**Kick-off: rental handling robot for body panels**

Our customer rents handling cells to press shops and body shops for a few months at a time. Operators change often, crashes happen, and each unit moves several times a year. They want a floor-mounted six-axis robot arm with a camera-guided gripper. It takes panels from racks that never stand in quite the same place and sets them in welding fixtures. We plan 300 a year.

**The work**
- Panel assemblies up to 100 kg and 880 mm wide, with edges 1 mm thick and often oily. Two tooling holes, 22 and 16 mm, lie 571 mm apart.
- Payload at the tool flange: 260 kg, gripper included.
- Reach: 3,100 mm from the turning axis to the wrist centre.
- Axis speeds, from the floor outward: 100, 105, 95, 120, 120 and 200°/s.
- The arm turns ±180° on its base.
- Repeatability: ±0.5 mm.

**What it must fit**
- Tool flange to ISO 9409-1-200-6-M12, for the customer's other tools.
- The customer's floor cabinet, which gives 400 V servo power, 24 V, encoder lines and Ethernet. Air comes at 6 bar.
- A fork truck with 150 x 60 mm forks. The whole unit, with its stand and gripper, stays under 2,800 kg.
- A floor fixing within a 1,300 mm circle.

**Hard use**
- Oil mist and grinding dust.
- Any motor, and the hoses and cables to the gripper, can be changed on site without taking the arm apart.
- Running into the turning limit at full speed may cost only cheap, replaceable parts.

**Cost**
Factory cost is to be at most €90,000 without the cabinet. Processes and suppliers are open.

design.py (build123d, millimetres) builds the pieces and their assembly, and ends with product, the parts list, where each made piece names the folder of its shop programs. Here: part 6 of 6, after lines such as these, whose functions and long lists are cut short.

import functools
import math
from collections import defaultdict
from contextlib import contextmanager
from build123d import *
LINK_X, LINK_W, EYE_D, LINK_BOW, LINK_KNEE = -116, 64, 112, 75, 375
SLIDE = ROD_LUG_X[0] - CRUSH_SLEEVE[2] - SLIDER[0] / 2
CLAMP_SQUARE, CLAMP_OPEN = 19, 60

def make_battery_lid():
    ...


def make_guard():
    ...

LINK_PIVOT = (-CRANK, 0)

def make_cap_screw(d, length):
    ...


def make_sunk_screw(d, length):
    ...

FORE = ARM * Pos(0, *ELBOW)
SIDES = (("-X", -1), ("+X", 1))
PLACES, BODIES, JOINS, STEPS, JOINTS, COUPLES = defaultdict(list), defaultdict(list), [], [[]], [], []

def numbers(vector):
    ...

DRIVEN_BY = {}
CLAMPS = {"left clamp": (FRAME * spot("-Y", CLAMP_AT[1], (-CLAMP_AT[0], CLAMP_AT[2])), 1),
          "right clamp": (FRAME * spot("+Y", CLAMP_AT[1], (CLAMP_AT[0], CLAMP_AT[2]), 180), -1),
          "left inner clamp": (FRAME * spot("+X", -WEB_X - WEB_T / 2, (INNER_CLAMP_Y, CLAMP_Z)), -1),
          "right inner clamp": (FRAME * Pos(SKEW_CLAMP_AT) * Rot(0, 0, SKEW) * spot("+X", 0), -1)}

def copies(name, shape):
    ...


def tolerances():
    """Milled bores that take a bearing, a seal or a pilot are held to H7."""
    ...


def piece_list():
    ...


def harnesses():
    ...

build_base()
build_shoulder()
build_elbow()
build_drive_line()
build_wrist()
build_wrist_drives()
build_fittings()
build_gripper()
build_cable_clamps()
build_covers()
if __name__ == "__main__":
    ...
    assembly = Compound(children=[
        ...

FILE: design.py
        *copies("Battery lid", make_battery_lid()),  # Battery lid
        *copies("Guard", make_guard()),  # Guard
        *copies("Cap screw M3x16", make_cap_screw(3, 16)),  # Cap screw M3x16
        *copies("Cap screw M4x10", make_cap_screw(4, 10)),  # Cap screw M4x10
        *copies("Cap screw M6x12", make_cap_screw(6, 12)),  # Cap screw M6x12
        *copies("Cap screw M6x16", make_cap_screw(6, 16)),  # Cap screw M6x16
        *copies("Cap screw M6x20", make_cap_screw(6, 20)),  # Cap screw M6x20
        *copies("Cap screw M6x30", make_cap_screw(6, 30)),  # Cap screw M6x30
        *copies("Cap screw M6x40", make_cap_screw(6, 40)),  # Cap screw M6x40
        *copies("Cap screw M8x20", make_cap_screw(8, 20)),  # Cap screw M8x20
        *copies("Cap screw M8x25", make_cap_screw(8, 25)),  # Cap screw M8x25
        *copies("Cap screw M8x30", make_cap_screw(8, 30)),  # Cap screw M8x30
        *copies("Cap screw M8x35", make_cap_screw(8, 35)),  # Cap screw M8x35
        *copies("Cap screw M10x25", make_cap_screw(10, 25)),  # Cap screw M10x25
        *copies("Cap screw M10x30", make_cap_screw(10, 30)),  # Cap screw M10x30
        *copies("Cap screw M10x50", make_cap_screw(10, 50)),  # Cap screw M10x50
        *copies("Cap screw M10x70", make_cap_screw(10, 70)),  # Cap screw M10x70
        *copies("Cap screw M12x35", make_cap_screw(12, 35)),  # Cap screw M12x35
        *copies("Cap screw M12x50", make_cap_screw(12, 50)),  # Cap screw M12x50
        *copies("Cap screw M12x55", make_cap_screw(12, 55)),  # Cap screw M12x55
        *copies("Cap screw M12x60", make_cap_screw(12, 60)),  # Cap screw M12x60
        *copies("Cap screw M12x80", make_cap_screw(12, 80)),  # Cap screw M12x80
        *copies("Cap screw M16x110", make_cap_screw(16, 110)),  # Cap screw M16x110
        *copies("Cap screw M16x120", make_cap_screw(16, 120)),  # Cap screw M16x120
        *copies("Cap screw M16x150", make_cap_screw(16, 150)),  # Cap screw M16x150
        *copies("Cap screw M20x90", make_cap_screw(20, 90)),  # Cap screw M20x90
        *copies("Sunk screw M6x16", make_sunk_screw(6, 16)),  # Sunk screw M6x16
        *copies("Sunk screw M5x20", make_sunk_screw(5, 20)),  # Sunk screw M5x20
        *copies("Thread lock screw M4x10", make_cap_screw(4, 10)),  # Thread lock screw M4x10
        *copies("Thread lock screw M4x30", make_cap_screw(4, 30)),  # Thread lock screw M4x30
        *copies("Thread lock screw M5x10", make_cap_screw(5, 10)),  # Thread lock screw M5x10
        *copies("Thread lock screw M5x20", make_cap_screw(5, 20)),  # Thread lock screw M5x20
        *copies("Thread lock screw M6x12", make_cap_screw(6, 12)),  # Thread lock screw M6x12
        *copies("Thread lock screw M6x16", make_cap_screw(6, 16)),  # Thread lock screw M6x16
        *copies("Thread lock screw M6x20", make_cap_screw(6, 20)),  # Thread lock screw M6x20
        *copies("Thread lock screw M6x45", make_cap_screw(6, 45)),  # Thread lock screw M6x45
        *copies("Thread lock screw M6x70", make_cap_screw(6, 70)),  # Thread lock screw M6x70
        *copies("Thread lock screw M6x80", make_cap_screw(6, 80)),  # Thread lock screw M6x80
        *copies("Thread lock screw M8x16", make_cap_screw(8, 16)),  # Thread lock screw M8x16
        *copies("Thread lock screw M8x20", make_cap_screw(8, 20)),  # Thread lock screw M8x20
        *copies("Thread lock screw M8x25", make_cap_screw(8, 25)),  # Thread lock screw M8x25
        *copies("Thread lock screw M8x35", make_cap_screw(8, 35)),  # Thread lock screw M8x35
        *copies("Thread lock screw M8x55", make_cap_screw(8, 55)),  # Thread lock screw M8x55
        *copies("Thread lock screw M8x70", make_cap_screw(8, 70)),  # Thread lock screw M8x70
        *copies("Thread lock screw M10x25", make_cap_screw(10, 25)),  # Thread lock screw M10x25
        *copies("Thread lock screw M12x35", make_cap_screw(12, 35)),  # Thread lock screw M12x35
        *copies("Thread lock screw M12x45", make_cap_screw(12, 45)),  # Thread lock screw M12x45
        *copies("Thread lock screw M16x40", make_cap_screw(16, 40)),  # Thread lock screw M16x40
    ])

    RATINGS = {"J1": (4900, 12250, 100), "J2": (8700, 17500, 105), "J3": (8700, 17500, 95), "J4": (1700, 3400, 120), "J5": (1670, 3000, 120), "J6": (900, 2200, 200)}
    # J3's motor turns the crank, by J2 + J3, and the link spares J2 the forearm's moment. J6's motor turns with J4 as well as J5
    COUPLED = {"J3": {"with": "J2"}, "J5": {"with": "J4"}, "J6": {"with": "J5"}}
    OPEN, SHUT = dict.fromkeys(CLAMPS, CLAMP_OPEN), dict.fromkeys(CLAMPS, 0)
    product = {
        "name": "Six-axis parallel-link industrial robot arm with vision gripper",
        "yearly": 300,
        "pieces": piece_list(),
        "bodies": dict(BODIES),
        # Bearing rings are listed as pressed: their seats are transition fits (k6 or h6, H7), and shoulders and nuts hold them
        # Flange sealant under the gear covers, side plate, J5 case and wrist motor plate, and thread lock on the reducers' screws, have no join
        "joins": JOINS,
        "joints": JOINTS,
        "loops": [{"between": ["link", "forearm"], "at": numbers((FORE * Pos(LINK_X, *LINK_PIVOT)).position), "axis": [1, 0, 0]}],
        "couples": COUPLES,
        "followers": [{"joint": "J1 stop", "between": ["Stop slider-1", "Stop dog-1"], "pushed": True}],
        "stops": [{"joint": "J1 stop", "at": s * SLIDE, "between": ["Stop slider-1", f"Crush sleeve-{n}"]} for n, (_, s) in enumerate(SIDES, 1)],
        "drives": [{"joint": j, "by": DRIVEN_BY[j], "rated": rated, "peak": peak, "speed": speed, "brake": True, **COUPLED.get(j, {})} for j, (rated, peak, speed) in RATINGS.items()]
        + [{"joint": j, "by": DRIVEN_BY[j], "rated": 160, "peak": 160, "speed": 120} for j in CLAMPS],
        "tools": [{"on": "Adapter plate-1", "at": numbers(sum((rest.position for rest in PLACES["Clamp rest"]), Vector()) / len(CLAMPS)), "payload_kg": 100}],  # in the middle of the four clamps
        "harnesses": harnesses(),
        "tolerances": tolerances(),
        "order": STEPS[0],
        "show": [
            {"move": {"J1": 45, "J2": 15, "J3": -10, "J4": 0, "J5": -5, "J6": 0, **OPEN}, "seconds": 1.2},
            {"move": {"J2": -35, "J3": -5, "J5": 40}, "seconds": 1.2},
            {"move": SHUT, "seconds": 0.6},
            {"move": {"J1": -10, "J2": 5, "J3": 5, "J4": 60, "J5": -45, "J6": -60}, "seconds": 1.4},
            {"move": {"J1": -60, "J2": -30, "J3": 10, "J4": 0, "J5": -60, "J6": 90}, "seconds": 1.4},
            {"move": OPEN, "seconds": 0.6},
            {"move": {"J1": 0, "J2": 0, "J3": 0, "J5": 0, "J6": 0, **SHUT}, "seconds": 1.4},
        ],
        "stands": False,
        "mounted": ["Pedestal floor-1"],
        # 1,800 kg of robot; pedestal, fork pockets and gripper are estimated at 580 kg.
        "spec": {"grams": 2380000, "mates": [["Tool flange-1", "PCD 200"]]},
    }
